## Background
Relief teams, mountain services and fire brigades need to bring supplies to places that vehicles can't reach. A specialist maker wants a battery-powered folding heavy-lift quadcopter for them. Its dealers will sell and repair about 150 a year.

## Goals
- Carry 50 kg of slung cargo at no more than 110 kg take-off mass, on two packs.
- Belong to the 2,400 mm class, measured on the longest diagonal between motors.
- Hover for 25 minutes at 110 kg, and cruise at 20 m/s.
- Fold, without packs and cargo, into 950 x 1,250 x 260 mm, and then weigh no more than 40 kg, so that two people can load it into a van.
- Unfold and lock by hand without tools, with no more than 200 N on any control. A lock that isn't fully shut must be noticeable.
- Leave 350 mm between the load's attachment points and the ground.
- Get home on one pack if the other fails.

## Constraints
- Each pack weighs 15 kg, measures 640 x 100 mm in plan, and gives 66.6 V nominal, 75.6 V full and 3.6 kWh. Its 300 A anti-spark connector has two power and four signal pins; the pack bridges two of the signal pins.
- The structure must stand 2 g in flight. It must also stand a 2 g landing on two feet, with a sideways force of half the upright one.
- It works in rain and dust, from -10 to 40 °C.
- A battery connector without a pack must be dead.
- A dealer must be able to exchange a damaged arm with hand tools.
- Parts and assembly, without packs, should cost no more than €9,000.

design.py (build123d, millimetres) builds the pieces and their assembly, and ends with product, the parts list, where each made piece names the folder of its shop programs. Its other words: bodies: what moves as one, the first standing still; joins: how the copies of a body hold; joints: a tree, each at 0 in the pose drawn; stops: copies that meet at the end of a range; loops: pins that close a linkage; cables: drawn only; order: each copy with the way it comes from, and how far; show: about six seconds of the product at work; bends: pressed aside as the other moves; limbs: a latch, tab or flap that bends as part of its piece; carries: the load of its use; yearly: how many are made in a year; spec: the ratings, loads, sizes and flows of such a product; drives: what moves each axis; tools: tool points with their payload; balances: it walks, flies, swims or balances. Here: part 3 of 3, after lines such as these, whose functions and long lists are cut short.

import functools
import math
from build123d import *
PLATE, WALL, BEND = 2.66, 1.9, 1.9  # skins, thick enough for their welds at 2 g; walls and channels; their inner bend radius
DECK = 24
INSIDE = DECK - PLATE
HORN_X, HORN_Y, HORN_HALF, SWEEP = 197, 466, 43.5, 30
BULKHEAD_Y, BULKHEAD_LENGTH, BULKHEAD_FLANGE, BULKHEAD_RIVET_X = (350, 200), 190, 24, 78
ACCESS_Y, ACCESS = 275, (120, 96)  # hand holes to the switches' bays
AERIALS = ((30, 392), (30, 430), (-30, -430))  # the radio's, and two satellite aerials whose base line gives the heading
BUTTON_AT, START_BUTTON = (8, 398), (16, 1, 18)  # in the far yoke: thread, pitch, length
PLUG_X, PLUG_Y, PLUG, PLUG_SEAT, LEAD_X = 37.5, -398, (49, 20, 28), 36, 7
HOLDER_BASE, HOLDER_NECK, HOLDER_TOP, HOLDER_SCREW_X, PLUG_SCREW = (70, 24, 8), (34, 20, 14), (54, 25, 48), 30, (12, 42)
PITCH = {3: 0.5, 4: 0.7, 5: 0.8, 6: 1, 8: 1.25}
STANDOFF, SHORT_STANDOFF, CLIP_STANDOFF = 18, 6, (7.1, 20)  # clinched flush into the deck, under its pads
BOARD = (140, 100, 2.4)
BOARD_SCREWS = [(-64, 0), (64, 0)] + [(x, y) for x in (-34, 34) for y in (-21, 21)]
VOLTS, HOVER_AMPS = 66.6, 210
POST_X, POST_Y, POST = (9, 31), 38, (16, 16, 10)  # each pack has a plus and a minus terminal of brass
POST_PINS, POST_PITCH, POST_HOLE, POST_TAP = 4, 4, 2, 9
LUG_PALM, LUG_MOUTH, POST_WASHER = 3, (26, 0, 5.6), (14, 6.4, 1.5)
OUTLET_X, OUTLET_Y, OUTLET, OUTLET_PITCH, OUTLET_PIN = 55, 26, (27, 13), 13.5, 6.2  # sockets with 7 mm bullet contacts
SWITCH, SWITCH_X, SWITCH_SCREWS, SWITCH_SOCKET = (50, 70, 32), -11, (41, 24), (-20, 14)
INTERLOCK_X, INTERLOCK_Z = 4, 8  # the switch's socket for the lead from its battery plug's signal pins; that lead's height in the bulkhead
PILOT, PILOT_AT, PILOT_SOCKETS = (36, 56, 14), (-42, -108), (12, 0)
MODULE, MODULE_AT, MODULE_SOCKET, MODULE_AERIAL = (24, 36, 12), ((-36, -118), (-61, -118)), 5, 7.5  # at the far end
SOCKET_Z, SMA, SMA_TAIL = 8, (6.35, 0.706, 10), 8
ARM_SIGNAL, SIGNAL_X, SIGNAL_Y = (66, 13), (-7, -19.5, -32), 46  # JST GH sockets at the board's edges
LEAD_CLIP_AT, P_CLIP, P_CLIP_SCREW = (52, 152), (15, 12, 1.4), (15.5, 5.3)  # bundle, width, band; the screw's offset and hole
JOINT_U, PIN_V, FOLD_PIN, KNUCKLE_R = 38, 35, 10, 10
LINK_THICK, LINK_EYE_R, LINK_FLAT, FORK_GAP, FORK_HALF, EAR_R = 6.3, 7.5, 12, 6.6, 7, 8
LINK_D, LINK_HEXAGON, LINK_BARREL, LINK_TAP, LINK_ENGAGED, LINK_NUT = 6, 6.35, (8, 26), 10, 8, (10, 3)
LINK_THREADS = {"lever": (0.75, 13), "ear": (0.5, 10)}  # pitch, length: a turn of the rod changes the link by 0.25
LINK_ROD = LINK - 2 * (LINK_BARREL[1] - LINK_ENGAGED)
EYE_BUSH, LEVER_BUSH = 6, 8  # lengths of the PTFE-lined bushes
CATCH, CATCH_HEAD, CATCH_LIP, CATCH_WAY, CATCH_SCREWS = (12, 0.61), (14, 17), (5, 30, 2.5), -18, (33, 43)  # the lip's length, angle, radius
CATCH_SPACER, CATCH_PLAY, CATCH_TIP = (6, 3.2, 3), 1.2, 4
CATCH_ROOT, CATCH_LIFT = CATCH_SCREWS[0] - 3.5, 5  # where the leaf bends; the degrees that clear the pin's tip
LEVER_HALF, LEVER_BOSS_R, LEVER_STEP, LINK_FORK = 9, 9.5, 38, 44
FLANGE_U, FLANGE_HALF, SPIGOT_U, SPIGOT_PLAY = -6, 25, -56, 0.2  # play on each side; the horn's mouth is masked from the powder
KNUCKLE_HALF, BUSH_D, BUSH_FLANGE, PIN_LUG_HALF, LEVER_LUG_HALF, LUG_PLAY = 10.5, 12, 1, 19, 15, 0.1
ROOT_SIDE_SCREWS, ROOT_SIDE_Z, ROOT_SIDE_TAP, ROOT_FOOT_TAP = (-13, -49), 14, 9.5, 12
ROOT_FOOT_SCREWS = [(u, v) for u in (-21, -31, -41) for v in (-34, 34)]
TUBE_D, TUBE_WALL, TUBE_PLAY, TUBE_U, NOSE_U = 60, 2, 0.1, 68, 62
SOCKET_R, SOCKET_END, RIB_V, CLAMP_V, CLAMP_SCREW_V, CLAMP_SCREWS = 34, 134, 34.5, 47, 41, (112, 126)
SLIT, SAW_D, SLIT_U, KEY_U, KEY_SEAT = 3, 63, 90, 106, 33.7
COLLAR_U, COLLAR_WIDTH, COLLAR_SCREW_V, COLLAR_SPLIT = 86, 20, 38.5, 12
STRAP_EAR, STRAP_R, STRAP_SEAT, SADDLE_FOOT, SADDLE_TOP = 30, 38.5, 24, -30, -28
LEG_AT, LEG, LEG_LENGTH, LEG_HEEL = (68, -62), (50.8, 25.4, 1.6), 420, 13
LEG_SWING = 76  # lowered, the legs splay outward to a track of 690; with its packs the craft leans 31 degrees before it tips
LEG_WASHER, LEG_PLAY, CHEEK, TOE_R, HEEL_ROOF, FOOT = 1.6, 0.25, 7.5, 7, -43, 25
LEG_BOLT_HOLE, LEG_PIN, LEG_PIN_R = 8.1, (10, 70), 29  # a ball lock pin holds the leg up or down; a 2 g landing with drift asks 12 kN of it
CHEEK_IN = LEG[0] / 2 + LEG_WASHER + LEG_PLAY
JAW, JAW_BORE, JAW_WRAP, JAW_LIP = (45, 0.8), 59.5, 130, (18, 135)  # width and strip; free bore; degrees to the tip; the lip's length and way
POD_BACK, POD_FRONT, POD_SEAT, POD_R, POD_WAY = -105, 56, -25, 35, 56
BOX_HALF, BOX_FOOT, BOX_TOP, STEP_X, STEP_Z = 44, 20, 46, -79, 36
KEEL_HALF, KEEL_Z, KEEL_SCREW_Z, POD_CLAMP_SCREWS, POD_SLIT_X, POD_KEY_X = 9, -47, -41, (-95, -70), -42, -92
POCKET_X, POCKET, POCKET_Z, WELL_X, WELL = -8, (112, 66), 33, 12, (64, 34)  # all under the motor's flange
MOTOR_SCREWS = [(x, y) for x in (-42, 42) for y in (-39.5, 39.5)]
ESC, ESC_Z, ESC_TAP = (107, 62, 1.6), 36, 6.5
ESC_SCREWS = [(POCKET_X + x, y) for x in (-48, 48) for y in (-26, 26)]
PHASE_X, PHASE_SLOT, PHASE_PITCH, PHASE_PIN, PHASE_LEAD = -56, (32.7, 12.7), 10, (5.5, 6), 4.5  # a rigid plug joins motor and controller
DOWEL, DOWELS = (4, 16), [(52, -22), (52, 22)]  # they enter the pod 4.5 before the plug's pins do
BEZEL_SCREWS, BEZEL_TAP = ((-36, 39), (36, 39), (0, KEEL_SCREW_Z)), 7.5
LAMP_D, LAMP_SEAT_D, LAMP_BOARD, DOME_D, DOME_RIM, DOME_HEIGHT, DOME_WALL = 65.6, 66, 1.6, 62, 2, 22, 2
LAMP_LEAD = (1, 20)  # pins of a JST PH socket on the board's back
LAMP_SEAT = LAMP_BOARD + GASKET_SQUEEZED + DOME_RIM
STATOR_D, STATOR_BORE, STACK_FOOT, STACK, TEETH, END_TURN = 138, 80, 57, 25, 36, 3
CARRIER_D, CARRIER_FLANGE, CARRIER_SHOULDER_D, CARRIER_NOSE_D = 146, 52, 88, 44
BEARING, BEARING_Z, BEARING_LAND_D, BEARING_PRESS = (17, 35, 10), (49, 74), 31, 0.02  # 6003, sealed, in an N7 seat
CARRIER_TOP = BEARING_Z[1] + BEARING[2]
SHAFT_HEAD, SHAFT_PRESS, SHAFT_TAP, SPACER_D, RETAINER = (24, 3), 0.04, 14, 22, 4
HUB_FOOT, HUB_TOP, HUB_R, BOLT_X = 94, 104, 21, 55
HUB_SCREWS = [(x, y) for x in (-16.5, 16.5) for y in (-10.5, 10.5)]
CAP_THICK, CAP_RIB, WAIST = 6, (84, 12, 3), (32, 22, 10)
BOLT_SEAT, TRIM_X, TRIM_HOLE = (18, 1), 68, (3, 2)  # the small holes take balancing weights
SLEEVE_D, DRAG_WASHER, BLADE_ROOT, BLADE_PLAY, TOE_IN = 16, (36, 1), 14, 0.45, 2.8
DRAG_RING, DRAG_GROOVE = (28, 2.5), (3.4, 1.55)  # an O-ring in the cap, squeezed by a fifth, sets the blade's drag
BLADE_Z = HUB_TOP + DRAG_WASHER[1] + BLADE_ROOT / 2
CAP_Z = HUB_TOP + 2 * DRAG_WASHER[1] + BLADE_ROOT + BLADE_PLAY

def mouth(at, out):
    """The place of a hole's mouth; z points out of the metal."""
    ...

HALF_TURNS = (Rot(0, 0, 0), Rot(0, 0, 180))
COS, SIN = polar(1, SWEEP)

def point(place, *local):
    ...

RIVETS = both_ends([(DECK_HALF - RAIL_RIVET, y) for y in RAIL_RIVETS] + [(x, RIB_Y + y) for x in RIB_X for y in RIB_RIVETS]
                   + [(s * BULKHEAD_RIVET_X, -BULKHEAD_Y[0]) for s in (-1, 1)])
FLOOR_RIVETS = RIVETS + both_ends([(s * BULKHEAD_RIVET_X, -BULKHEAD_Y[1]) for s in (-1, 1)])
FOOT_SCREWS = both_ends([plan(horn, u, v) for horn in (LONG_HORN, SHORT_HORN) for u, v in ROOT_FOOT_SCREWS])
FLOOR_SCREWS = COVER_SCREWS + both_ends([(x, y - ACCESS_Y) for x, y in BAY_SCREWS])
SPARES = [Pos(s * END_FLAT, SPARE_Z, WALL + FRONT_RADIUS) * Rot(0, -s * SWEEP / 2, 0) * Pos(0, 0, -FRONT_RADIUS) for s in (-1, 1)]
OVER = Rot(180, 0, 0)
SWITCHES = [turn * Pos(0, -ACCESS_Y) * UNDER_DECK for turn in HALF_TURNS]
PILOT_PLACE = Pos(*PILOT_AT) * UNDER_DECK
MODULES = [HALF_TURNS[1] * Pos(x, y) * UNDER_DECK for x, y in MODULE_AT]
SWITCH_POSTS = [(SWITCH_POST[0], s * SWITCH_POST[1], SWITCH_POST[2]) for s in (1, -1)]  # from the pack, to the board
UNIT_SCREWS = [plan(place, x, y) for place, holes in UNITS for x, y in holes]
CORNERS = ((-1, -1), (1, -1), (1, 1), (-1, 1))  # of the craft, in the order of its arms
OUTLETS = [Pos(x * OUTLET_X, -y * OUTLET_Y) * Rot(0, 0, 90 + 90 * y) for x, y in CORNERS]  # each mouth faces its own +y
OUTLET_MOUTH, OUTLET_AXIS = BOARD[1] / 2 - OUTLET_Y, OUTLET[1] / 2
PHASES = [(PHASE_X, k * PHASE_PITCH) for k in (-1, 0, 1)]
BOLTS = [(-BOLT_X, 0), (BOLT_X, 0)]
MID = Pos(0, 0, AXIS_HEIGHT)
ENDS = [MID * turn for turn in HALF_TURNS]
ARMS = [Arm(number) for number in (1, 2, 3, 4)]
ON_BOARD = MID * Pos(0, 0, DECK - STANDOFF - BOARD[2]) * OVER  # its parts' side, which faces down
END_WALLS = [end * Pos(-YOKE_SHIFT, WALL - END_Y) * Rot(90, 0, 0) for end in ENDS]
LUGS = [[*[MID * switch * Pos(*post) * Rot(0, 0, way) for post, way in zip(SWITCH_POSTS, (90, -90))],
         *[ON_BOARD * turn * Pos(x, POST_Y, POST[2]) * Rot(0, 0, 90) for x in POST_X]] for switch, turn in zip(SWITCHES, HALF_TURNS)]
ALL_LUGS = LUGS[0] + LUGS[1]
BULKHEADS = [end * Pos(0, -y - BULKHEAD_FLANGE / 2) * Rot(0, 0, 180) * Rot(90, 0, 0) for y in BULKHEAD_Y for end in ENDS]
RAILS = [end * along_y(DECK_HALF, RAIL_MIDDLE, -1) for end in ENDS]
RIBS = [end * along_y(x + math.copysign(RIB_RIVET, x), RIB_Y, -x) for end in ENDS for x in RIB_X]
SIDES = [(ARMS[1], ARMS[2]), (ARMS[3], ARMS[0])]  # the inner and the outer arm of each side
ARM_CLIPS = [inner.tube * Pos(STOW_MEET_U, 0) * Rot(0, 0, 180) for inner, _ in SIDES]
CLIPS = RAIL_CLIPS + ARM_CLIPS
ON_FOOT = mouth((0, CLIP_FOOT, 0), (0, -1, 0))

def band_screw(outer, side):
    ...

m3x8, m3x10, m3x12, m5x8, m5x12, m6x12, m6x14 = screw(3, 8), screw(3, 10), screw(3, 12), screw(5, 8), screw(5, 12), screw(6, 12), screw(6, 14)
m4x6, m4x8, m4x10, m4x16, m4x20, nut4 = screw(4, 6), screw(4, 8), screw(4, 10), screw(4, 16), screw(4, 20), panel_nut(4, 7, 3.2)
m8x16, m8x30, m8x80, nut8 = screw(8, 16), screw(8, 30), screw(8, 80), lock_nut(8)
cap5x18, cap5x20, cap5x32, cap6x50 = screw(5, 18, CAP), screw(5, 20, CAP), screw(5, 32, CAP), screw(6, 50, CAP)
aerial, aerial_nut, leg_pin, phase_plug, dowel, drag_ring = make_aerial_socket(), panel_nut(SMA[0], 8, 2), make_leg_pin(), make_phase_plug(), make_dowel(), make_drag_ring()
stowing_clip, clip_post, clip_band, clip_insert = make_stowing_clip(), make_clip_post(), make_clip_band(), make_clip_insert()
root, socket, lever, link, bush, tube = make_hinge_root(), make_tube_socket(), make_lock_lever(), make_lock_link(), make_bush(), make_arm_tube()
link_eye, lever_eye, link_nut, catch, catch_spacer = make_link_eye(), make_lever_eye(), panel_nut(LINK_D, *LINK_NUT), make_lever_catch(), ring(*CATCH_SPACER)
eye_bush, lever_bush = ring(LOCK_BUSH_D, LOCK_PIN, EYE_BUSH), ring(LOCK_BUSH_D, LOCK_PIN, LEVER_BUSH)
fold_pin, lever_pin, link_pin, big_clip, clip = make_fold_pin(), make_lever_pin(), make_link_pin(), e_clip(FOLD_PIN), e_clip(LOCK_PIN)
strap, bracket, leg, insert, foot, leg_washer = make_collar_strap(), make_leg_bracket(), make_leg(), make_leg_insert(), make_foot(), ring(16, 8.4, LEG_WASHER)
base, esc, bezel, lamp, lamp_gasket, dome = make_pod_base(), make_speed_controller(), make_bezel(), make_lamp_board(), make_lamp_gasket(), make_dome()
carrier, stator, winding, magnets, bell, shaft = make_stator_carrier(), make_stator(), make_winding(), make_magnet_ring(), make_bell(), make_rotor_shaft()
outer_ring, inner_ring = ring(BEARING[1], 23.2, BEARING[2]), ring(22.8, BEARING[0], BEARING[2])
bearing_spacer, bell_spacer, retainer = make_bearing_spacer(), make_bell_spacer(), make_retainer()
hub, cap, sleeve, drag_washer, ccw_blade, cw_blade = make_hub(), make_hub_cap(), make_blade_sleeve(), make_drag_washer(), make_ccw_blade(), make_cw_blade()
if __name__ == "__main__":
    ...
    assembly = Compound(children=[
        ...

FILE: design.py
        *[a.root * mouth((u, s * HORN_HALF, -a.hand * ROOT_SIDE_Z), (0, s, 0)) * m4x10 for a in ARMS for s in (-1, 1) for u in ROOT_SIDE_SCREWS],  # Horn screw
        *[MID * Pos(x, y, -DECK) * OVER * m5x12 for x, y in FOOT_SCREWS],  # Root screw
        *[a.socket * socket for a in ARMS],  # Tube socket
        *[a.socket * Pos(JOINT_U, PIN_V) * a.upright * side * Pos(0, 0, KNUCKLE_HALF) * bush for a in ARMS for side in (Pos(), OVER)],  # Bush
        *[a.fold_pin * Pos(0, 0, PIN_LUG_HALF) * fold_pin for a in ARMS],  # Fold pin
        *[a.fold_pin * Pos(0, 0, -PIN_LUG_HALF - 0.12) * OVER * big_clip for a in ARMS],  # Fold pin clip
        *[a.lever * lever for a in ARMS],  # Lock lever
        *[a.lever_pin * side * Pos(0, 0, LEVER_HALF - LEVER_BUSH - 0.3) * lever_bush for a in ARMS for side in (Pos(), OVER)],  # Lever bush
        *[a.catch * catch for a in ARMS],  # Lever catch
        *[a.catch * Pos(x, 0, -CATCH_SPACER[2]) * catch_spacer for a in ARMS for x in CATCH_SCREWS],  # Catch spacer
        *[a.catch * Pos(x, 0, CATCH[1]) * m3x10 for a in ARMS for x in CATCH_SCREWS],  # Catch screw
        *[a.lever_pin * Pos(0, 0, LEVER_LUG_HALF) * lever_pin for a in ARMS],  # Lever pin
        *[a.lever_pin * Pos(0, 0, -LEVER_LUG_HALF - 0.12) * OVER * clip for a in ARMS],  # Lever pin clip
        *[a.rod * link for a in ARMS],  # Lock link
        *[a.rod * Pos(0, 0, LINK_ENGAGED) * link_nut for a in ARMS],  # Link nut
        *[a.eyes[0] * lever_eye for a in ARMS],  # Lever eye
        *[a.eyes[1] * link_eye for a in ARMS],  # Link eye
        *[pin * Pos(0, 0, -EYE_BUSH / 2) * eye_bush for a in ARMS for pin in a.link_pins],  # Eye bush
        *[pin * Pos(0, 0, FORK_HALF) * link_pin for a in ARMS for pin in a.link_pins],  # Link pin
        *[pin * Pos(0, 0, -FORK_HALF - 0.12) * OVER * clip for a in ARMS for pin in a.link_pins],  # Link pin clip
        *[a.tube * Pos(TUBE_U, 0) * tube for a in ARMS],  # Arm tube
        *[place * clip_band for place in ARM_CLIPS],  # Clip band
        *[band_screw(outer, -1) * m4x20 for _, outer in SIDES],  # Clip band screw
        *[band_screw(outer, 1) * nut4 for _, outer in SIDES],  # Clip band nut
        *[place * ON_FOOT * clip_insert for place in CLIPS],  # Clip insert
        *[place * stowing_clip for place in CLIPS],  # Stowing clip
        *[place * ON_FOOT * Pos(0, 0, JAW[1]) * m5x8 for place in CLIPS],  # Stowing clip screw
        *[a.socket * Pos(u, CLAMP_SCREW_V, KNUCKLE_HALF) * cap5x20 for a in ARMS for u in CLAMP_SCREWS],  # Socket clamp screw
        *[a.tube * side * Pos(KEY_U, 0, KEY_SEAT) * m4x6 for a in ARMS for side in (Pos(), OVER)],  # Socket key screw
        *[a.collar * strap for a in ARMS],  # Collar strap
        *[a.collar * bracket for a in ARMS],  # Leg bracket
        *[a.collar * Pos(0, s * COLLAR_SCREW_V, STRAP_SEAT) * cap6x50 for a in ARMS for s in (-1, 1)],  # Collar screw
        *[a.leg * leg for a in ARMS],  # Leg
        *[a.leg * insert for a in ARMS],  # Leg insert
        *[a.leg * Pos(LEG_LENGTH - LEG_HEEL, 0) * foot for a in ARMS],  # Foot
        *[a.leg * mouth((0, s * LEG[0] / 2, 0), (0, s, 0)) * leg_washer for a in ARMS for s in (-1, 1)],  # Leg washer
        *[a.leg_pin * leg_pin for a in ARMS],  # Leg pin
        *[a.leg * mouth((0, -a.hand * (CHEEK_IN + CHEEK), 0), (0, -a.hand, 0)) * m8x80 for a in ARMS],  # Leg bolt
        *[a.leg * mouth((0, a.hand * (CHEEK_IN + CHEEK), 0), (0, a.hand, 0)) * nut8 for a in ARMS],  # Leg nut
        *[a.pod * base for a in ARMS],  # Pod base
        *[a.pod * mouth((x, KEEL_HALF, KEEL_SCREW_Z), (0, 1, 0)) * cap5x18 for a in ARMS for x in POD_CLAMP_SCREWS],  # Pod clamp screw
        *[a.pod * Pos(POD_KEY_X, 0, STEP_Z) * m5x8 for a in ARMS],  # Pod key screw
        *[a.pod * esc for a in ARMS],  # Speed controller
        *[a.pod * Pos(x, y, ESC_Z + ESC[2]) * m3x10 for a in ARMS for x, y in ESC_SCREWS],  # Controller screw
        *[a.lamp * Pos(0, 0, -LAMP_SEAT) * lamp for a in ARMS],  # Lamp board
        *[a.lamp * Pos(0, 0, LAMP_BOARD - LAMP_SEAT) * lamp_gasket for a in ARMS],  # Lamp gasket
        *[a.lamp * Pos(0, 0, -DOME_RIM) * dome for a in ARMS],  # Dome
        *[a.lamp * bezel for a in ARMS],  # Bezel
        *[a.lamp * Pos(y, z, WALL) * m3x8 for a in ARMS for y, z in BEZEL_SCREWS],  # Bezel screw
        *[a.pod * carrier for a in ARMS],  # Stator carrier
        *[a.pod * phase_plug for a in ARMS],  # Phase plug
        *[a.pod * Pos(x, y, CARRIER_FLANGE - DOWEL[1]) * dowel for a in ARMS for x, y in DOWELS],  # Motor dowel
        *[a.pod * Pos(x, y, BOX_FOOT) * OVER * cap5x32 for a in ARMS for x, y in MOTOR_SCREWS],  # Motor screw
        *[a.pod * stator for a in ARMS],  # Stator
        *[a.pod * winding for a in ARMS],  # Winding
        *[a.pod * Pos(0, 0, z) * outer_ring for a in ARMS for z in BEARING_Z],  # Bearing outer ring
        *[a.hub * Pos(0, 0, z) * inner_ring for a in ARMS for z in BEARING_Z],  # Bearing inner ring
        *[a.hub * Pos(0, 0, BEARING_Z[0] + BEARING[2]) * bearing_spacer for a in ARMS],  # Bearing spacer
        *[a.hub * Pos(0, 0, CARRIER_TOP) * bell_spacer for a in ARMS],  # Bell spacer
        *[a.hub * Pos(0, 0, BEARING_Z[0] - RETAINER) * retainer for a in ARMS],  # Retainer
        *[a.hub * Pos(0, 0, BEARING_Z[0] - RETAINER) * OVER * m8x16 for a in ARMS],  # Retainer screw
        *[a.hub * shaft for a in ARMS],  # Rotor shaft
        *[a.hub * bell for a in ARMS],  # Bell
        *[a.hub * magnets for a in ARMS],  # Magnet ring
        *[a.hub * hub for a in ARMS],  # Hub
        *[a.hub * Pos(x, y, HUB_TOP) * m6x14 for a in ARMS for x, y in HUB_SCREWS],  # Hub screw
        *[a.hub * Pos(x, y, HUB_TOP) * sleeve for a in ARMS for x, y in BOLTS],  # Blade sleeve
        *[a.hub * Pos(x, y, z) * drag_washer for a in ARMS for z in (HUB_TOP, BLADE_Z + BLADE_ROOT / 2) for x, y in BOLTS],  # Drag washer

        *[a.hub * Pos(x, y, CAP_Z + DRAG_GROOVE[1] - DRAG_RING[1] / 2) * drag_ring for a in ARMS for x, y in BOLTS],  # Drag ring
        *[place * ccw_blade for a in ARMS if a.outer for place in a.blades],  # CCW blade
        *[place * cw_blade for a in ARMS if not a.outer for place in a.blades],  # CW blade
        *[a.hub * Pos(0, 0, CAP_Z) * cap for a in ARMS],  # Hub cap
        *[a.hub * Pos(x, y, CAP_Z + CAP_THICK - BOLT_SEAT[1]) * m8x30 for a in ARMS for x, y in BOLTS],  # Blade bolt
    ])


# ================================================================ The product
def at(place, x=0, y=0, z=0):
    return list(point(place, x, y, z))


def way(place, x, y, z):
    return list((point(place, x, y, z) - place.position).normalized())


def some(piece, first, last):
    return [f"{piece}-{k}" for k in range(first, last + 1)]


def put(copies, side, travel=40):
    return {"put": [copies] if isinstance(copies, str) else copies, "from": side, "travel": travel}


def group(name, *steps):
    return {"group": name, "steps": list(steps)}


def made(name, material, finish, **more):
    return {name: {"folder": name.lower().replace(" ", "_"), "material": material, "finish": finish, **more}}


def bought(names, what, finish="stainless steel", **more):
    return {name: {"bought": what, "finish": finish, **more} for name in names.split(", ")}


def thread(male, d, pitch, low, high):
    return {"male": male, "d": d, "pitch": pitch, "from": [0, 0, low], "to": [0, 0, high]}


def inserts(d, mouths, inward, depth):
    return [{"male": False, "d": d, "pitch": PITCH[d], "from": list(p), "to": list(Vector(p) + Vector(inward) * depth)} for p in mouths]


ABOVE, BELOW = [0, 0, 1], [0, 0, -1]
SHEET, BAR, STRONG, STAINLESS = "aluminium 5052-H32", "aluminium 6061-T6", "aluminium 7075-T6", "stainless steel 303"
HARD, TOUGH = "stainless steel 420", "alloy steel 42CrMo4"
LEAF, LINED = "stainless spring steel 301", "mild steel strip with sintered bronze and PTFE lining"
PAINT, ANODISED, BLACK_STEEL = "#1a1f27 paint", "#1d2128 anodised aluminium", "blackened steel"
MOTOR = "frameless outrunner set 138 x 25, 36 slots, 42 poles, 45 rpm/V, 76 V, 16 N m, 32 N m peak"
BLADES = "folding blade of a 57 inch propeller, {}, one of a balanced pair; root faced to 14 and reamed to 16"

PIECES = {
    **made("Top plate", SHEET, PAINT), **made("Bottom plate", SHEET, PAINT), **made("Side rail", SHEET, PAINT), **made("Yoke rib", SHEET, PAINT),
    **made("Bulkhead", SHEET, PAINT), **made("End wall", SHEET, PAINT), **made("Long horn wall", SHEET, PAINT), **made("Short horn wall", SHEET, PAINT),
    **made("Stringer", SHEET, PAINT), **made("Service cover", SHEET, PAINT), **made("Bay cover", SHEET, PAINT), **made("Insulator", "PET", "white plastic"),
    **made("Deck pad", "foam", "#202428 rubber"), **made("Cross bar", BAR, ANODISED), **made("Plug holder", "PA12", "black plastic"),
    **made("Clip post", "PA12", "black plastic"), **made("Clip band", "PA12", "black plastic"),
    **made("Distribution board", "FR4", "green"), **made("Lamp board", "FR4", "white"),
    **made("Hinge root", STRONG, ANODISED), **made("Tube socket", BAR, ANODISED), **made("Lock lever", STRONG, ANODISED),
    **made("Lock link", TOUGH, BLACK_STEEL, threads=[thread(True, LINK_D, LINK_THREADS["lever"][0], 0, LINK_THREADS["lever"][1]),
                                                     thread(True, LINK_D, LINK_THREADS["ear"][0], LINK_ROD - LINK_THREADS["ear"][1], LINK_ROD)]),
    **made("Lever eye", TOUGH, BLACK_STEEL, threads=[thread(False, LINK_D, LINK_THREADS["lever"][0], LINK_BARREL[1] - LINK_TAP, LINK_BARREL[1])]),
    **made("Link eye", TOUGH, BLACK_STEEL, threads=[thread(False, LINK_D, LINK_THREADS["ear"][0], LINK_BARREL[1] - LINK_TAP, LINK_BARREL[1])]),
    **made("Lever catch", LEAF, BLACK_STEEL, flexible=True),
    **made("Fold pin", HARD, "stainless steel"), **made("Lever pin", HARD, "stainless steel"), **made("Link pin", HARD, "stainless steel"),
    **made("Collar strap", BAR, ANODISED), **made("Leg bracket", BAR, ANODISED), **made("Leg", BAR, ANODISED), **made("Leg insert", BAR, ANODISED),
    **made("Pod base", BAR, ANODISED), **made("Bezel", SHEET, ANODISED), **made("Lamp gasket", "foam", "grey rubber"), **made("Dome", "PC", "clear"),
    **made("Stator carrier", BAR, ANODISED), **made("Bell", BAR, ANODISED), **made("Rotor shaft", HARD, BLACK_STEEL),
    **made("Bearing spacer", STAINLESS, "stainless steel"), **made("Bell spacer", STAINLESS, "stainless steel"),
    **made("Retainer", STAINLESS, "stainless steel"), **made("Blade sleeve", STRONG, ANODISED),
    **made("Hub", STRONG, ANODISED), **made("Hub cap", STRONG, ANODISED), **made("Drag washer", "PTFE", "grey plastic"),
    **bought("CCW blade", BLADES.format("anticlockwise"), "#46525f plastic", material="PA6 with 30% carbon fibre", grams=340),
    **bought("CW blade", BLADES.format("clockwise"), "#46525f plastic", material="PA6 with 30% carbon fibre", grams=340),
    **bought("Arm tube", "carbon fibre tube 60 x 56 with a glass ply in the clamps, ground, cut to 649 and drilled", "#15171b plastic", material="carbon fibre and epoxy", grams=360),
    **bought("Stator", MOTOR, "dark grey steel", material="electrical steel", grams=980),
    **bought("Winding", MOTOR, "copper", material="copper", grams=420),
    **bought("Magnet ring", MOTOR, "nickel", material="steel and neodymium", grams=520),
    **bought("Bearing outer ring, Bearing inner ring", "BEARING 6003"),
    **bought("Speed controller", "field-oriented speed controller up to 20S, 84 V, 100 V surge, 80 A, 200 A peak, adjustable regeneration limits, "
             "over-voltage trip within 0.1 ms, throttle input, CAN, limited 12 V lamp output, potted",
             "green plastic", material="FR4", grams=130),
    **bought("Main switch", "electronic main switch for parallel packs, 100 V, 300 A, 600 A peak, conducts both ways when on, blocks both ways when off, "
             "with precharge, voltage match, interlock input, fuse, current sensor and stop input, potted", ANODISED,
             material="aluminium", grams=250, threads=inserts(6, SWITCH_POSTS, BELOW, POST_TAP)),
    **bought("Flight controller", "flight controller 5 V 2.5 W, two supply inputs, two damped inertial sensors, barometer, CAN", "orange plastic", material="ABS", grams=45),
    **bought("Radio link", "command and telemetry radio 5 V 2 W, with stop output", "aluminium", material="aluminium", grams=25),
    **bought("Satellite receiver", "two-aerial RTK GNSS receiver with heading 5 V 1.2 W, CAN", "aluminium", material="aluminium", grams=25),
    **bought("Power terminal", "board power terminal M6, 16 pins, 300 A", "tin", material="brass", grams=20, threads=inserts(6, [(0, 0, POST[2])], BELOW, POST_TAP)),
    **bought("Battery plug", "anti-spark battery plug 300 A, 2 + 4 pins", "#f0b63c plastic", material="PA6", grams=60,
             threads=inserts(3, [(s * PLUG_SCREW[0], PLUG[1] / 2, PLUG_SCREW[1] - PLUG_SEAT) for s in (-1, 1)], (0, -1, 0), 6)),
    **bought("Arm outlet", "keyed two-pole board socket, 7 mm contacts, 75 A, 150 A peak", "yellow plastic", material="PA6", grams=14),
    **bought("Arm plug", "keyed two-pole cable plug with latch, 7 mm contacts, 75 A, 150 A peak", "yellow plastic", material="PA6", grams=13),
    **bought("Lug", "tube cable lug 35 mm2, M6, sleeved barrel", "tin", material="copper", grams=12),
    **bought("Post washer", "conical spring washer DIN 6796 M6", material="stainless spring steel 301", grams=1.4),  # drawn pressed flat
    **bought("Stowing clip", "spring steel tool clip for 60 mm tube, 45 wide, black plastic coated", "black plastic", material="spring steel", grams=50, flexible=True),
    **bought("Lead clip", "nylon P-clip 15 mm, 12 wide, M5, black", "black plastic", material="PA6", grams=1.6),
    **bought("Rivet", "blind rivet 4 x 8, dome, aluminium, grip 3 to 5", "#30353c anodised aluminium", material="aluminium AlMg3.5", grams=0.7, set=True),
    **bought("Bush", "flanged composite bush 10 x 12 x 9, flange 18", "tin-plated steel", material=LINED, grams=3.4),
    **bought("Lever bush", "wrapped composite bush 8 x 10 x 8", "tin-plated steel", material=LINED, grams=1.7),
    **bought("Eye bush", "wrapped composite bush 8 x 10 x 6", "tin-plated steel", material=LINED, grams=1.3),
    **bought("Catch spacer", "aluminium round spacer M3 x 3, plain, outside 6", "aluminium", material="aluminium", grams=0.2),
    **bought("Load eye", "eye bolt M6, 75 kg, stainless A2", material="stainless steel 304", grams=45,
             threads=[thread(True, 6, 1, -13, 0)]),
    **bought("Grommet", "oblong cable grommet for a 76 x 24 opening in 2 mm sheet", "black rubber", material="silicone", grams=2.5),  # bears the powder's oven
    **bought("Rib grommet", "oblong cable grommet for a 62 x 24 opening in 2 mm sheet", "black rubber", material="silicone", grams=2.1),
    **bought("Phase plug", "three-pole blind-mate motor plug, 5.5 mm contacts, 100 A, 180 A peak", "black plastic", material="PA6", grams=8),
    **bought("Drag ring", "ORING 28x2.5", "black rubber"),
    **bought("Start button", "piezo push button M16, IP68, 24 V 0.2 A", ANODISED, material="aluminium", grams=10, threads=[thread(True, *START_BUTTON[:2], 0, START_BUTTON[2])]),
    **bought("Button nut", "panel nut M16 x 1", material="brass", grams=2.8, threads=[thread(False, *START_BUTTON[:2], 0, 3)]),
    **bought("Aerial socket", "SMA bulkhead jack, black chrome", BLACK_STEEL, material="brass", grams=4, threads=[thread(True, *SMA[:2], 0, SMA[2])]),
    **bought("Aerial nut", "panel nut 1/4-36", BLACK_STEEL, material="brass", grams=0.5, threads=[thread(False, *SMA[:2], 0, 2)]),
    **bought("Leg pin", "ball lock pin 10 x 70, round handle, stainless, 43 kN double shear", material="stainless steel 17-4 PH", grams=60),
    **bought("Foot", "ribbed rubber buffer plug for tube 50.8 x 25.4, 25 high", "black rubber", material="rubber", grams=42),
    **bought("Clinch nut M3", "CLINCH M3"), **bought("Clinch nut M4", "CLINCH M4"), **bought("Clinch nut M6", "CLINCH M6"),
    **bought("Standoff", "STANDOFF M3x18"), **bought("Short standoff", "STANDOFF M3x6"), **bought("Clip standoff", "STANDOFF M5x20"),
    **bought("Plug screw", "ISO7380 M3x8", BLACK_STEEL), **bought("Board screw, Unit screw, Bezel screw", "ISO7380 M3x8"),
    **bought("Controller screw", "ISO7380 M3x10"), **bought("Catch screw", "ISO7380 M3x10", BLACK_STEEL), **bought("Holder screw", "ISO7380 M3x12", BLACK_STEEL),
    **bought("Cover screw, Spare screw", "ISO7380 M4x8", BLACK_STEEL), **bought("Horn screw, Clip post screw", "ISO7380 M4x10", BLACK_STEEL),
    **bought("Clip band screw", "ISO7380 M4x20", BLACK_STEEL), **bought("Clip band nut, Spare nut", "ISO4032 M4", BLACK_STEEL), **bought("Clip insert", "INSERT M5x8", "brass"),
    **bought("Bar screw", "ISO7380 M4x16", BLACK_STEEL), **bought("Socket key screw", "ISO7380 M4x6"), **bought("Pod key screw, Lead clip screw, Stowing clip screw", "ISO7380 M5x8"),
    **bought("Root screw", "ISO7380 M5x12", BLACK_STEEL), **bought("Post screw", "ISO7380 M6x12"), **bought("Hub screw", "ISO7380 M6x14"),
    **bought("Retainer screw", "ISO7380 M8x16"), **bought("Blade bolt", "ISO7380 M8x30"), **bought("Leg bolt", "ISO7380 M8x80", BLACK_STEEL),
    **bought("Pod clamp screw", "ISO4762 M5x18", BLACK_STEEL), **bought("Socket clamp screw", "ISO4762 M5x20", BLACK_STEEL),
    **bought("Motor screw", "ISO4762 M5x32", BLACK_STEEL), **bought("Collar screw", "ISO4762 M6x50"), **bought("Motor dowel", "ISO2338 4x16"),
    **bought("Link nut", "ISO4035 M6x0.75", BLACK_STEEL), **bought("Leg nut", "ISO7040 M8", BLACK_STEEL), **bought("Leg washer", "NYLON M8", "black plastic"),
    **bought("Fold pin clip", "DIN6799 8"), **bought("Lever pin clip, Link pin clip", "DIN6799 6"),
}

WALLS = ["End wall-1", "End wall-2", "Long horn wall-1", "Long horn wall-2", "Short horn wall-1", "Short horn wall-2"]
SKINS = ("Top plate-1", "Bottom plate-1")
DECK_NUTS, FLOOR_NUTS = some("Clinch nut M3", 1, 4) + some("Clinch nut M4", 1, 4), some("Clinch nut M4", 5, 4 + len(FLOOR_SCREWS))
CLIP_NUTS = [some("Clinch nut M4", len(FLOOR_SCREWS) + k, len(FLOOR_SCREWS) + k + 1) for k in (5, 7)]
STANDOFFS = some("Standoff", 1, len(BOARD_SCREWS)) + some("Short standoff", 1, len(UNIT_SCREWS)) + some("Clip standoff", 1, 4)
MOUNTS = some("Clip post", 1, 2) + some("Clip band", 1, 2)
BODIES = {"chassis": ["Top plate-1"]}
JOINS = [
    *[[wall, skin, "weld"] for wall in WALLS + some("Side rail", 1, 2) for skin in SKINS], ["Stringer-1", "Top plate-1", "weld"],
    *[[f"Side rail-{k}", wall, "weld"] for k in (1, 2) for wall in (f"Short horn wall-{k}", f"Long horn wall-{3 - k}")],
    *[[nut, "Top plate-1", "press"] for nut in DECK_NUTS + STANDOFFS], *[[nut, "Bottom plate-1", "press"] for nut in FLOOR_NUTS],
    *[[nut, f"Side rail-{k}", "press"] for k, nuts in enumerate(CLIP_NUTS, 1) for nut in nuts],
    *[[f"Clinch nut M6-{k}", f"Bulkhead-{(k + 1) // 2}", "press"] for k in (1, 2, 3, 4)],
    *[[f"Grommet-{k}", f"Bulkhead-{(k + 1) // 2}", "snap"] for k in range(1, 9)], *[[f"Rib grommet-{k}", f"Yoke rib-{k}", "snap"] for k in range(1, 7)],
    *[[pad, "Top plate-1", "glue"] for pad in some("Deck pad", 1, 2)], ["Insulator-1", "Service cover-1", "glue"],
    *[[terminal, "Distribution board-1", "solder"] for terminal in some("Power terminal", 1, 4)],
    *[[f"Clip insert-{k}", mount, "press"] for k, mount in enumerate(MOUNTS, 1)],  # set with heat
]
JOINTS, LIMBS, STOPS, LOOPS, DRIVES = [], [], [], [], []
CLIP_NUMBER = {side[kind]: 2 * kind + k for k, side in enumerate(SIDES, 1) for kind in (0, 1)}  # by arm
STOWED = {a: [f"Stowing clip-{CLIP_NUMBER[a]}", side[0].copy("Arm tube")] for side in SIDES for a in side}  # the clip that holds it, and the tube in its jaws
OUTER_OPEN, INNER_OPEN = ({a.name(joint): angle for a in arms for joint, angle in (("catch", CATCH_LIFT), ("fold", a.fold))} for arms in (ARMS[::2], ARMS[1::2]))
OPEN = {**OUTER_OPEN, **INNER_OPEN}  # the outer arms go first
PIN_DRAWN = LEG_PIN[1] + 12
BLADE_SWING = (235, 223)  # until the leading or the trailing edge meets the hub
SPREAD = {f"blade {a.number}{side}": 90 + TOE_IN for a in ARMS for side in "ab"}

for a in ARMS:
    arm, rotor, lever, link, leg, pin = (a.name(body) for body in ("arm", "rotor", "lever", "link", "leg", "leg pin"))
    one, many, opening = a.copy, a.copies, way(a.root, 0, 0, -1)
    BODIES[arm] = [*map(one, ("Tube socket", "Arm tube", "Collar strap", "Leg bracket", "Leg bolt", "Leg nut", "Pod base", "Pod key screw", "Speed controller",
                              "Lamp board", "Lamp gasket", "Dome", "Bezel", "Stator carrier", "Phase plug", "Stator", "Winding")),
                   *[c for piece in ("Bush", "Socket clamp screw", "Socket key screw", "Collar screw", "Leg washer", "Pod clamp screw", "Bearing outer ring", "Motor dowel")
                     for c in many(piece, 2)],
                   *many("Bezel screw", 3), *many("Controller screw", 4), *many("Motor screw", 4), many("Link pin", 2)[1], many("Link pin clip", 2)[1]]
    BODIES[lever] = [one("Lock lever"), one("Lever catch"), *[c for piece in ("Lever bush", "Catch spacer", "Catch screw") for c in many(piece, 2)],
                     many("Link pin", 2)[0], many("Link pin clip", 2)[0]]
    BODIES[link] = [*map(one, ("Lock link", "Link nut", "Lever eye", "Link eye")), *many("Eye bush", 2)]
    BODIES[pin] = [one("Leg pin")]
    BODIES[leg] = [one("Leg"), one("Leg insert"), one("Foot")]
    BODIES[rotor] = [*map(one, ("Bell", "Magnet ring", "Rotor shaft", "Bearing spacer", "Bell spacer", "Retainer", "Retainer screw", "Hub", "Hub cap")),
                     *many("Bearing inner ring", 2), *many("Hub screw", 4), *many("Blade sleeve", 2), *many("Drag washer", 4),
                     *many("Drag ring", 2), *many("Blade bolt", 2)]
    JOINS += [
        [one("Arm tube"), one("Tube socket"), "clamp"], [one("Arm tube"), one("Pod base"), "clamp"], [one("Foot"), one("Leg"), "press"],
        *[[bush, one("Tube socket"), "press"] for bush in many("Bush", 2)], *[[r, one("Stator carrier"), "press"] for r in many("Bearing outer ring", 2)],
        [one("Lamp board"), one("Pod base"), "glue"], [one("Stator"), one("Stator carrier"), "glue"], [one("Magnet ring"), one("Bell"), "glue"],
        [one("Rotor shaft"), one("Bell"), "press"], [one("Arm outlet"), "Distribution board-1", "solder"], [one("Arm plug"), one("Arm outlet"), "snap"],
        [one("Retainer screw"), one("Rotor shaft"), "glue"], *[[bolt, one("Hub"), "glue"] for bolt in many("Blade bolt", 2)],
        *[[bolt, one("Bell"), "glue"] for bolt in many("Hub screw", 4)], [one("Phase plug"), one("Stator carrier"), "glue"],
        *[[dowel, one("Stator carrier"), "press"] for dowel in many("Motor dowel", 2)], [one("Leg insert"), one("Leg"), "glue"],
        [one("Dome"), one("Bezel"), "glue"],  # a bead of sealant keeps rain off the rim and the dome from turning
        *[[bush, one("Lock lever"), "press"] for bush in many("Lever bush", 2)],
        *[[bush, one(eye), "press"] for bush, eye in zip(many("Eye bush", 2), ("Lever eye", "Link eye"))],
        *[[one("Hinge root"), skin, "glue"] for skin in SKINS],  # epoxy fills the spigot's play before the screws are drawn up
    ]
    if a.outer:
        k = CLIP_NUMBER[a]
        BODIES[arm] += [f"{piece}-{k}" for piece in ("Stowing clip", "Stowing clip screw", "Clip insert")]
        BODIES[arm] += [f"{piece}-{k - 2}" for piece in ("Clip band", "Clip band screw", "Clip band nut")]
        JOINS.append([MOUNTS[k - 1], one("Arm tube"), "clamp"])
    JOINTS += [
        {"name": a.name("fold"), "type": "hinge", "on": "chassis", "moves": arm, "at": at(a.fold_pin), "axis": opening, "range": [0, a.fold],
         "holds_by": STOWED[a], "after": {**({} if a.outer else OUTER_OPEN), a.name("catch"): CATCH_LIFT}},
        # Lever and link go only as far as the arm leads them. Shut, the lever is pushed on by hand past dead centre, onto the ear
        {"name": lever, "type": "hinge", "on": "chassis", "moves": lever, "at": at(a.lever), "axis": opening},
        {"name": link, "type": "hinge", "on": lever, "moves": link, "at": at(a.link), "axis": opening},
        {"name": pin, "type": "slide", "on": arm, "moves": pin, "at": at(a.leg_pin), "axis": way(a.leg_pin, 0, 0, 1), "range": [0, PIN_DRAWN], "comes_out": True},
        {"name": leg, "type": "hinge", "on": arm, "moves": leg, "at": at(a.leg), "axis": way(a.leg, 0, 1, 0), "range": [0, LEG_SWING], "lifted": True,
         "after": {pin: PIN_DRAWN}, "holds_by": [one("Leg pin"), one("Leg")]},
        {"name": rotor, "type": "hinge", "on": arm, "moves": rotor, "at": at(a.pod, z=BEARING_Z[1]), "axis": ABOVE if a.outer else BELOW, "after": OPEN},
    ]
    for k, side in enumerate("ab"):
        blade = f"blade {a.number}{side}"
        BODIES[blade] = [a.blade(k + 1)]
        JOINTS.append({"name": blade, "type": "hinge", "on": rotor, "moves": blade, "at": at(a.blades[k]), "axis": BELOW if k else ABOVE,
                       "range": [0, BLADE_SWING[k == a.outer]], "after": OPEN, "holds_by": [many("Drag washer", 4)[k + 2], a.blade(k + 1)]})
    LIMBS.append({"name": a.name("catch"), "of": one("Lever catch"), "box": [[-CATCH_HEAD[0], -CATCH_HEAD[1], -1], [CATCH_ROOT, CATCH_HEAD[1], CATCH_LIP[0]]],
                  "at": at(a.catch, CATCH_ROOT, 0, CATCH[1] / 2), "axis": way(a.catch, 0, 1, 0), "range": [0, CATCH_LIFT]})
    LOOPS.append({"between": [link, arm], "at": at(a.link_pins[1]), "axis": ABOVE})
    STOPS += [{"joint": a.name("fold"), "at": a.fold, "between": [one("Tube socket"), one("Hinge root")]},
              {"joint": leg, "at": 0, "between": [one("Leg"), one("Leg bracket")]}, {"joint": leg, "at": LEG_SWING, "between": [one("Leg"), one("Leg bracket")]}]
    DRIVES.append({"joint": rotor, "by": [one("Stator"), one("Magnet ring")], "rated": 16, "peak": 32, "speed": 2600 * 6, "brake": False})


def clip_steps(k):
    return [put(f"{piece}-{k}", way(CLIPS[k - 1], 0, -1, 0), 20) for piece in ("Stowing clip", "Stowing clip screw")]


def arm_steps(a):
    """Builds motor, pod and arm aside, with the pod's leads drawn through the tube, and pins the arm to its root."""
    one, many, out, name = a.copy, a.copies, way(a.tube, 1, 0, 0), a.name
    rings = list(zip(many("Bearing outer ring", 2), many("Bearing inner ring", 2)))
    bushes, keys, pins, clips = (many(piece, 2) for piece in ("Bush", "Socket key screw", "Link pin", "Link pin clip"))
    k = CLIP_NUMBER[a]
    band = [put(f"@mount {k}", out, 160), put(f"Clip band screw-{k - 2}", way(a.tube, 0, -1, 0), 25), put(f"Clip band nut-{k - 2}", way(a.tube, 0, 1, 0), 10), *clip_steps(k)]
    return [
        *[group(name(eye.lower()), {"put": [one(eye)]}, put(bush, ABOVE, 10)) for eye, bush in zip(("Lever eye", "Link eye"), many("Eye bush", 2))],
        group(name("link"), {"put": [one("Lock link")]}, put(one("Link nut"), way(a.link, -1, 0, 0), 15),
              put("@" + name("lever eye"), way(a.link, -1, 0, 0), 15), put("@" + name("link eye"), way(a.link, 1, 0, 0), 15)),
        group(name("lever"), {"put": [one("Lock lever")]}, put(many("Lever bush", 2)[0], ABOVE, 15), put(many("Lever bush", 2)[1], BELOW, 15),
              put(many("Catch spacer", 2), BELOW, 10), put(one("Lever catch"), BELOW, 10), put(many("Catch screw", 2), BELOW, 15)),
        group(name("leg"), {"put": [one("Leg")]}, put(one("Leg insert"), way(a.tube, -1, 0, 0), 70), put(one("Foot"), out)),
        group(name("bell"), {"put": [one("Bell")]}, put(one("Magnet ring"), BELOW), put(one("Rotor shaft"), ABOVE, 60), put(one("Bell spacer"), BELOW)),
        group(name("motor"), {"put": [one("Stator carrier")]}, put(many("Motor dowel", 2) + [one("Phase plug")], BELOW), put(list(rings[0]), BELOW),
              put(one("Bearing spacer"), ABOVE), put(list(rings[1]), ABOVE),
              put([one("Stator"), one("Winding")], ABOVE), put("@" + name("bell"), ABOVE, 50), put(one("Retainer"), BELOW), put(one("Retainer screw"), BELOW)),
        # Sealant on the pod's top closes the controller's room under the motor's flange
        group(name("pod"), {"put": [one("Pod base")]}, put(one("Speed controller"), ABOVE), put(many("Controller screw", 4), ABOVE), put("@" + name("motor"), ABOVE),
              put(many("Motor screw", 4), BELOW, 80), *[put(one(piece), out) for piece in ("Lamp board", "Lamp gasket", "Dome", "Bezel")], put(many("Bezel screw", 3), out)),
        group(name("arm"), {"put": [one("Tube socket")]}, put(bushes[0], ABOVE), put(bushes[1], BELOW), put(one("Arm tube"), out, 90), put(keys[0], ABOVE), put(keys[1], BELOW),
              put(many("Socket clamp screw", 2), way(a.socket, 0, 0, 1)), *band * a.outer, put("@" + name("pod"), out, 90), put(one("Pod key screw"), ABOVE),
              put(many("Pod clamp screw", 2), way(a.pod, 0, 1, 0)), put(one("Leg bracket"), BELOW), put(one("Collar strap"), ABOVE), put(many("Collar screw", 2), ABOVE, 60),
              put("@" + name("leg"), BELOW, 60), put(many("Leg washer", 2), BELOW, 50),
              put(one("Leg bolt"), way(a.leg, 0, -a.hand, 0), 90), put(one("Leg nut"), way(a.leg, 0, a.hand, 0)),
              put(one("Leg pin"), way(a.leg_pin, 0, 0, 1), 90), put("@" + name("link"), way(a.socket, 0, -1, 0), 30), put(pins[1], ABOVE), put(clips[1], way(a.link_pins[1] * OVER, -1, 0, 0), 8)),
        put("@" + name("arm"), way(a.root, 1, 1, 0), 150), put(one("Fold pin"), ABOVE, 50), put(one("Fold pin clip"), way(a.fold_pin * OVER, -1, 0, 0), 12),
        put("@" + name("lever"), way(a.lever, 0, -1, 0)), put(one("Lever pin"), ABOVE, 50), put(one("Lever pin clip"), way(a.lever_pin * OVER, -1, 0, 0), 12),
        put(pins[0], ABOVE), put(clips[0], way(a.link_pins[0] * OVER, -1, 0, 0), 10),
    ]


def propeller_steps(a):
    washers = a.copies("Drag washer", 4)
    return [group(a.name("cap"), {"put": [a.copy("Hub cap")]}, put(a.copies("Drag ring", 2), BELOW, 10)),
            put(a.copy("Hub"), ABOVE), put(a.copies("Hub screw", 4), ABOVE), put(a.copies("Blade sleeve", 2), ABOVE), put(washers[:2], ABOVE),
            *[put(a.blade(k), ABOVE, 60) for k in ((1, 2) if a.outer else (2, 1))],
            put(washers[2:], ABOVE), put("@" + a.name("cap"), ABOVE), put(a.copies("Blade bolt", 2), ABOVE)]


def through_hand_hole(copy, y):
    """The way of an aerial's socket, backward: down, through a bulkhead's window and out of the bay."""
    return {"put": [copy], "path": [[0, 0, -INSIDE], [0, math.copysign(ACCESS_Y, y) - y, 0], [0, 0, -50]]}


INNER_FIRST = sorted(ARMS, key=lambda a: a.outer)
ORDER = [
    *[group(f"bulkhead {k}", {"put": [f"Bulkhead-{k}"]}, *[put(some("Clinch nut M6", 2 * k - 1, 2 * k), ABOVE, 10)] * (k < 3),
            put(some("Grommet", 2 * k - 1, 2 * k), way(place, 0, 0, -1), 10)) for k, place in enumerate(BULKHEADS, 1)],
    *[group(f"rib {k}", {"put": [f"Yoke rib-{k}"]}, put(f"Rib grommet-{k}", way(place, 0, 0, -1), 10)) for k, place in enumerate(RIBS, 1)],
    *[group(f"rail {k}", {"put": [f"Side rail-{k}"]}, put(CLIP_NUTS[k - 1], way(place, 0, 0, 1), 20)) for k, place in enumerate(RAILS, 1)],
    *[group(f"end wall {k}", {"put": [f"End wall-{k}"]}, *[put(f"{piece}-{2 * k - 1 + i}", way(place * spare, 0, 0, s), 12)
                                                           for i, spare in enumerate(SPARES) for piece, s in (("Spare screw", 1), ("Spare nut", -1))])
      for k, place in enumerate(END_WALLS, 1)],
    group("deck", {"put": ["Top plate-1"]}, put(STANDOFFS, ABOVE, 25), put(DECK_NUTS + ["Stringer-1"], BELOW, 25)),
    {"put": ["Bottom plate-1"]}, put(FLOOR_NUTS, ABOVE, 10), *[put(f"@{piece} {k}", ABOVE) for piece, count in (("bulkhead", 4), ("rail", 2), ("rib", 6)) for k in range(1, count + 1)],
    put(some("Rivet", len(RIVETS) + 1, len(RIVETS) + len(FLOOR_RIVETS)), BELOW), put("@end wall 1", ABOVE), put("@end wall 2", ABOVE),
    put(WALLS[2:], ABOVE), put("@deck", ABOVE), put(some("Rivet", 1, len(RIVETS)), ABOVE), put(some("Load eye", 1, 4), BELOW),
    put("Start button-1", ABOVE), {"put": ["Button nut-1"], "path": [[0, 0, -INSIDE - 8], [0, 100, 0]]},  # through the end wall's notch
    *[through_hand_hole(f"Aerial socket-{k}", y) for k, (_, y) in enumerate(AERIALS, 1)], put(some("Aerial nut", 1, len(AERIALS)), ABOVE),
    *[step for a in ARMS for step in (put(a.copy("Hinge root"), way(a.root, 1, 0, 0), 60), put(a.copies("Root screw", len(ROOT_FOOT_SCREWS)), BELOW),
                                      put(a.copies("Horn screw", 4)[:2], way(a.root, 0, -1, 0), 20), put(a.copies("Horn screw", 4)[2:], way(a.root, 0, 1, 0), 20))],
    put(some("Plug holder", 1, 2), ABOVE), put(some("Holder screw", 1, 4), ABOVE, 60), put(some("Battery plug", 1, 2), ABOVE),
    put(some("Plug screw", 1, 2), [0, 1, 0], 20), put(some("Plug screw", 3, 4), [0, -1, 0], 20),
    put(some("Cross bar", 1, 2) + some("Deck pad", 1, 2), ABOVE), put(some("Bar screw", 1, 4), ABOVE),
    *[group(f"mount {k}", {"put": [mount]}, put(f"Clip insert-{k}", way(CLIPS[k - 1], 0, -1, 0), 10)) for k, mount in enumerate(MOUNTS, 1)],
    *[step for k, place in enumerate(RAILS, 1)
      for step in (put(f"@mount {k}", way(place, 0, 0, -1)), put(some("Clip post screw", 2 * k - 1, 2 * k), way(place, 0, 0, -1)), *clip_steps(k))],
    # The electronics go in from below, and the battery leads' lugs are screwed to them there
    group("power", {"put": ["Distribution board-1"]}, put(some("Arm outlet", 1, 4) + some("Power terminal", 1, 4), BELOW)),
    put("@power", BELOW, 60), put(some("Board screw", 1, len(BOARD_SCREWS)), BELOW),
    put(some("Main switch", 1, 2) + ["Flight controller-1", "Satellite receiver-1", "Radio link-1"], BELOW, 60), put(some("Unit screw", 1, len(UNIT_SCREWS)), BELOW, 60),
    *[put(some(piece, 1, len(ALL_LUGS)), BELOW) for piece in ("Lug", "Post washer", "Post screw")],
    # Each arm's leads are then threaded through root, ribs and bulkheads, plugged in and clipped; the covers go on last
    *[step for a in INNER_FIRST for step in arm_steps(a)],
    *[{"put": [a.copy("Arm plug")], "path": [[0, 14 * y, 0], [0, 0, -50]]} for a, (_, y) in zip(ARMS, CORNERS)],
    put(some("Lead clip", 1, 4), BELOW), put(some("Lead clip screw", 1, 4), BELOW),
    group("cover", {"put": ["Service cover-1"]}, put("Insulator-1", ABOVE)),
    put("@cover", BELOW), put(some("Bay cover", 1, 2), BELOW), put(some("Cover screw", 1, len(FLOOR_SCREWS)), BELOW),
    *[step for a in INNER_FIRST for step in propeller_steps(a)],
]

# Rails and what they feed:
#   BAT  66.6 V (75.6 V full), 210 A in hover, on one pack or two; 520 A peak on two; on one, the flight controller holds the rotors to 300 A together: each battery plug > 35 mm2 leads > its own main switch with fuse (plus) > its own
#        two terminals on the distribution board. A closed switch conducts both ways, so braking current returns to the packs; an open one blocks both ways.
#        At the start a switch closes only if its pack is no more than 0.5 V below the other, so no heavy current runs from pack to pack.
#   Interlock: a pack bridges two signal pins of its battery plug > interlock lead > its main switch. With that loop broken the switch doesn't close,
#        or opens as soon as it carries no current: an empty plug is dead, and a flicker in flight cuts nothing.
#   Pods BAT, 52 A each, 130 A peak: arm outlet > two 12 mm2 leads through horn, root, socket and tube > speed controller > phase plug > winding
#   12 V 60 mA in each pod, from its speed controller's limited output: lamp leads > lamp board. No low-voltage supply crosses a hinge
#   5 V  A and B, 1.5 A each, from two fused converter chains on the board. The flight controller runs on either; A also feeds the radio link, B the receiver
#   Throttle: a line of its own from the flight controller through the board to each speed controller
#   CAN  250 kbit/s, for readings: flight controller > board > four speed controllers, both main switches and the satellite receiver
#   The rotors have no encoders or brakes: the controllers sense and brake them through the phases. Each is set to brake with 40 A at most and to
#        return 15 A at most, fading to none between 78 and 80 V. At 82 V, or disarmed, it lets its rotor coast.
#   Start: the button on the far yoke, held for three seconds, closes or opens both main switches. The rotors are armed by radio, from a distance.
#   Stop: the radio link's stop output is wired to both main switches, and opens them without the flight controller. The rotors then coast.
#   Heading: from two satellite aerials 860 apart; no compass lies among the power leads.
#   Aerials screw onto the three sockets in the yokes, and come off for transport
RED, BLACK, SLEEVED = "red silicone", "black silicone", "#b9b2a6 rubber"
X, Y, Z = Vector(1, 0, 0), Vector(0, 1, 0), Vector(0, 0, 1)
LEAD_RUN_X, LEAD_BOW, RIB_PASS, HINGE_V, BATTERY_LEAD = 56, 18, (88, -400), 12, 10.5
BAY_ENDS = [-y - BULKHEAD_FLANGE / 2 for y in BULKHEAD_Y]  # the webs of the outer and the inner bulkhead


def via(body, place, where, heading):
    return [body, at(place, *where), way(place, *heading)]


def inboard(place, where, heading=Y):
    return via("chassis", place, where, heading)


def cable(d, finish, *through):
    return {"d": d, "finish": finish, "through": list(through)}


def arm_lead(a, start, in_clip, z, y):
    """From the board through its clip, along the box, close round the knuckle and up the tube to the controller. The three leads share one braided
    sleeve, stiff enough to push: opened, the arm sends 50 of it back through the grommets into the bow in the bay, and the clip keeps that off the plug."""
    end, side, arm = ENDS[a.number > 2], a.hand, a.name("arm")
    return [*start, inboard(end, (side * (LEAD_CLIP_AT[0] + in_clip[0]), -LEAD_CLIP_AT[1], DECK - CLIP_STANDOFF[1] - P_CLIP[0] / 2 - P_CLIP[2] + in_clip[1]), -Y),
            *[inboard(end, (side * (LEAD_RUN_X + bow), along, z), -Y) for bow, along in ((0, BAY_ENDS[1]), (LEAD_BOW, -ACCESS_Y), (0, BAY_ENDS[0] + 14))],
            inboard(end, (side * RIB_PASS[0], RIB_PASS[1], z), (side * COS, -SIN, 0)),
            *[inboard(a.root, (u, HINGE_V, side * z), X) for u in (SPIGOT_U, JOINT_U - 5)],
            *[via(arm, a.socket, (u, HINGE_V, side * z), X) for u in (JOINT_U + 5, SOCKET_END)],
            via(arm, a.pod, (POD_BACK, y, -2), X), via(arm, a.pod, (WELL_X - 30, y, -2), X), via(arm, a.pod, (WELL_X - 4, y, ESC_Z - 12), Z)]


def from_plug(end, x):
    """Down from a battery plug's solder cup, and round into the box."""
    bend, top = 3 * BATTERY_LEAD, DECK + 4
    return [inboard(end, (x, PLUG_Y, DECK + PLUG_SEAT - 6), -Z), inboard(end, (x, PLUG_Y, top), -Z), inboard(end, (x, PLUG_Y + bend, top - bend))]


def interlock_lead(end, switch):
    """From a battery plug's signal pins, down between its two leads and over them through the bulkhead, to its main switch."""
    return cable(2.5, BLACK, *[inboard(end, (PLUG_X, PLUG_Y, z), -Z) for z in (DECK + PLUG_SEAT, DECK)],
                 *[inboard(end, (PLUG_X, y, INTERLOCK_Z)) for y in (PLUG_Y + DECK - INTERLOCK_Z, BAY_ENDS[0])],
                 *[inboard(MID * switch, (INTERLOCK_X, SWITCH[1] / 2 + out, SWITCH_SOCKET[1]), -Y) for out in (5, -3)])


def to_board(turn, k, *through):
    """A signal lead from the k-th socket at one end of the board."""
    return cable(3, BLACK, inboard(ON_BOARD * HALF_TURNS[turn], (SIGNAL_X[k], SIGNAL_Y + 2, 2)), *through)


def aerial_lead(module, side, aerial, *between):
    """From an end of a module through both bulkheads to a jack in the deck."""
    x, y = aerial
    return cable(2.5, BLACK, inboard(MID * module, (side * MODULE_AERIAL, side * (MODULE[1] / 2 + SMA_TAIL), SOCKET_Z), side * Y),
                 *[inboard(MID, where, side * Y) for where in (*between, (x, y - side * 16, -3))], inboard(MID, (x, y, INSIDE - SMA_TAIL), Z))


CABLES = [
    aerial_lead(MODULES[1], 1, AERIALS[0], (48, -BAY_ENDS[1], 7), (48, ACCESS_Y + 40, 7)),
    aerial_lead(MODULES[0], 1, AERIALS[1], (42, -BAY_ENDS[1], 7), (42, ACCESS_Y + 40, 7), (38, AERIALS[0][1], -3)),
    aerial_lead(MODULES[0], -1, AERIALS[2], (42, -BOARD[1] / 2, 13), (30, -110, 5), (-42, BAY_ENDS[1], 5), (-42, -ACCESS_Y - 40, 5)),
    cable(2.5, BLACK, inboard(MID, (*BUTTON_AT, DECK - START_BUTTON[2]), -Z), inboard(MID, (BUTTON_AT[0], BUTTON_AT[1] - 10, DECK - START_BUTTON[2] - 10), -Y),
          inboard(MID, (-SWITCH_SOCKET[0], -BAY_ENDS[0], -2), -Y), inboard(MID * SWITCHES[1], (SWITCH_SOCKET[0], SWITCH[1] / 2 - 3, SWITCH_SOCKET[1]), -Y)),
    *[to_board(0, k, inboard(MID * PILOT_PLACE, (x, 3 - PILOT[1] / 2, SOCKET_Z))) for k, x in enumerate(PILOT_SOCKETS, 1)],
    *[to_board(1, k, inboard(MID * place, (MODULE_SOCKET, 3 - MODULE[1] / 2, SOCKET_Z))) for k, place in enumerate(MODULES, 1)],
]
for k, (end, (switch_in, switch_out, plus, minus)) in enumerate(zip(ENDS, LUGS)):
    CABLES += [
        cable(BATTERY_LEAD, RED, *from_plug(end, PLUG_X - LEAD_X), inboard(switch_in, LUG_MOUTH, -X)),
        cable(BATTERY_LEAD, RED, inboard(switch_out, LUG_MOUTH, X), inboard(switch_out, (LUG_MOUTH[0] + 30, *LUG_MOUTH[1:]), X), inboard(plus, LUG_MOUTH, -X)),
        cable(BATTERY_LEAD, BLACK, *from_plug(end, PLUG_X + LEAD_X), inboard(end, (42, BAY_ENDS[1] - 30, -4)), inboard(end, (36, -LEAD_CLIP_AT[1], -6)), inboard(minus, LUG_MOUTH, -X)),
        to_board(k, 0, inboard(end, (SWITCH_SOCKET[0], BAY_ENDS[1], 3), -Y), inboard(MID * SWITCHES[k], (SWITCH_SOCKET[0], 3 - SWITCH[1] / 2, SWITCH_SOCKET[1])))]

for a, outlet in zip(ARMS, OUTLETS):
    arm, sx, sy = a.name("arm"), math.copysign(1, outlet.position.X), math.copysign(1, outlet.position.Y)
    for s in (1, -1):
        plug = inboard(ON_BOARD * outlet, (s * OUTLET_PITCH / 2, OUTLET_MOUTH + 16, OUTLET_AXIS))
        CABLES.append(cable(7, SLEEVED, *arm_lead(a, [plug], (-1, 3.6 * s), 6 * s, 8 * s)))
    socket = [inboard(ON_BOARD, (sx * (ARM_SIGNAL[0] + 2), sy * ARM_SIGNAL[1], 2), X * sx), inboard(ON_BOARD, (sx * (ARM_SIGNAL[0] + 18), sy * (ARM_SIGNAL[1] + 16), 5), Y * sy)]
    CABLES.append(cable(4, SLEEVED, *arm_lead(a, socket, (4, 0), 0, 0)))
    CABLES += [cable(PHASE_LEAD, BLACK, *[via(arm, a.pod, (x, y, z), Z) for z in (CARRIER_FLANGE - 1, STACK_FOOT - END_TURN - 0.5)]) for x, y in PHASES]
    CABLES += [cable(1.6, finish, via(arm, a.pod, (WELL_X + 28, y, ESC_Z), -Z), via(arm, a.pod, (POD_FRONT - LAMP_SEAT, y, LAMP_LEAD[1]), X))
               for finish, y in ((RED, -LAMP_LEAD[0]), (BLACK, LAMP_LEAD[0]))]
CABLES += [interlock_lead(end, switch) for end, switch in zip(ENDS, SWITCHES)]

product = {
    "name": "Folding heavy-lift quadcopter, 2400 mm",
    "yearly": 150,
    "pieces": PIECES,
    "bodies": BODIES,
    "joins": JOINS,
    "joints": JOINTS,
    "loops": LOOPS,
    "stops": STOPS,
    "limbs": LIMBS,
    "bends": list(STOWED.values()),
    "drives": DRIVES,
    "balances": True,
    "tools": [{"on": "Bottom plate-1", "at": at(MID, z=-DECK), "payload_kg": 50}],
    "carries": [{"on": some("Deck pad", 1, 2), "newtons": 295}, {"on": some("Load eye", 1, 4), "newtons": 490}],
    "cables": CABLES,
    "order": ORDER,
    "show": [{"move": OUTER_OPEN, "seconds": 1.3},
             {"move": INNER_OPEN, "seconds": 1.3},
             {"move": SPREAD, "seconds": 1},
             {"light": True, "seconds": 0.4},
             {"move": {a.name("rotor"): 720 for a in ARMS}, "seconds": 2, "steady": True}],
    "spec": {"grams": 33000, "volts": VOLTS, "watts": round(VOLTS * HOVER_AMPS, -2),
             "loads": [{"on": ARMS[0].copy("Hub"), "newtons": 540, "way": ABOVE, "at": at(ARMS[0].pod, z=HUB_TOP)}]},  # one rotor's lift at 2 g
}
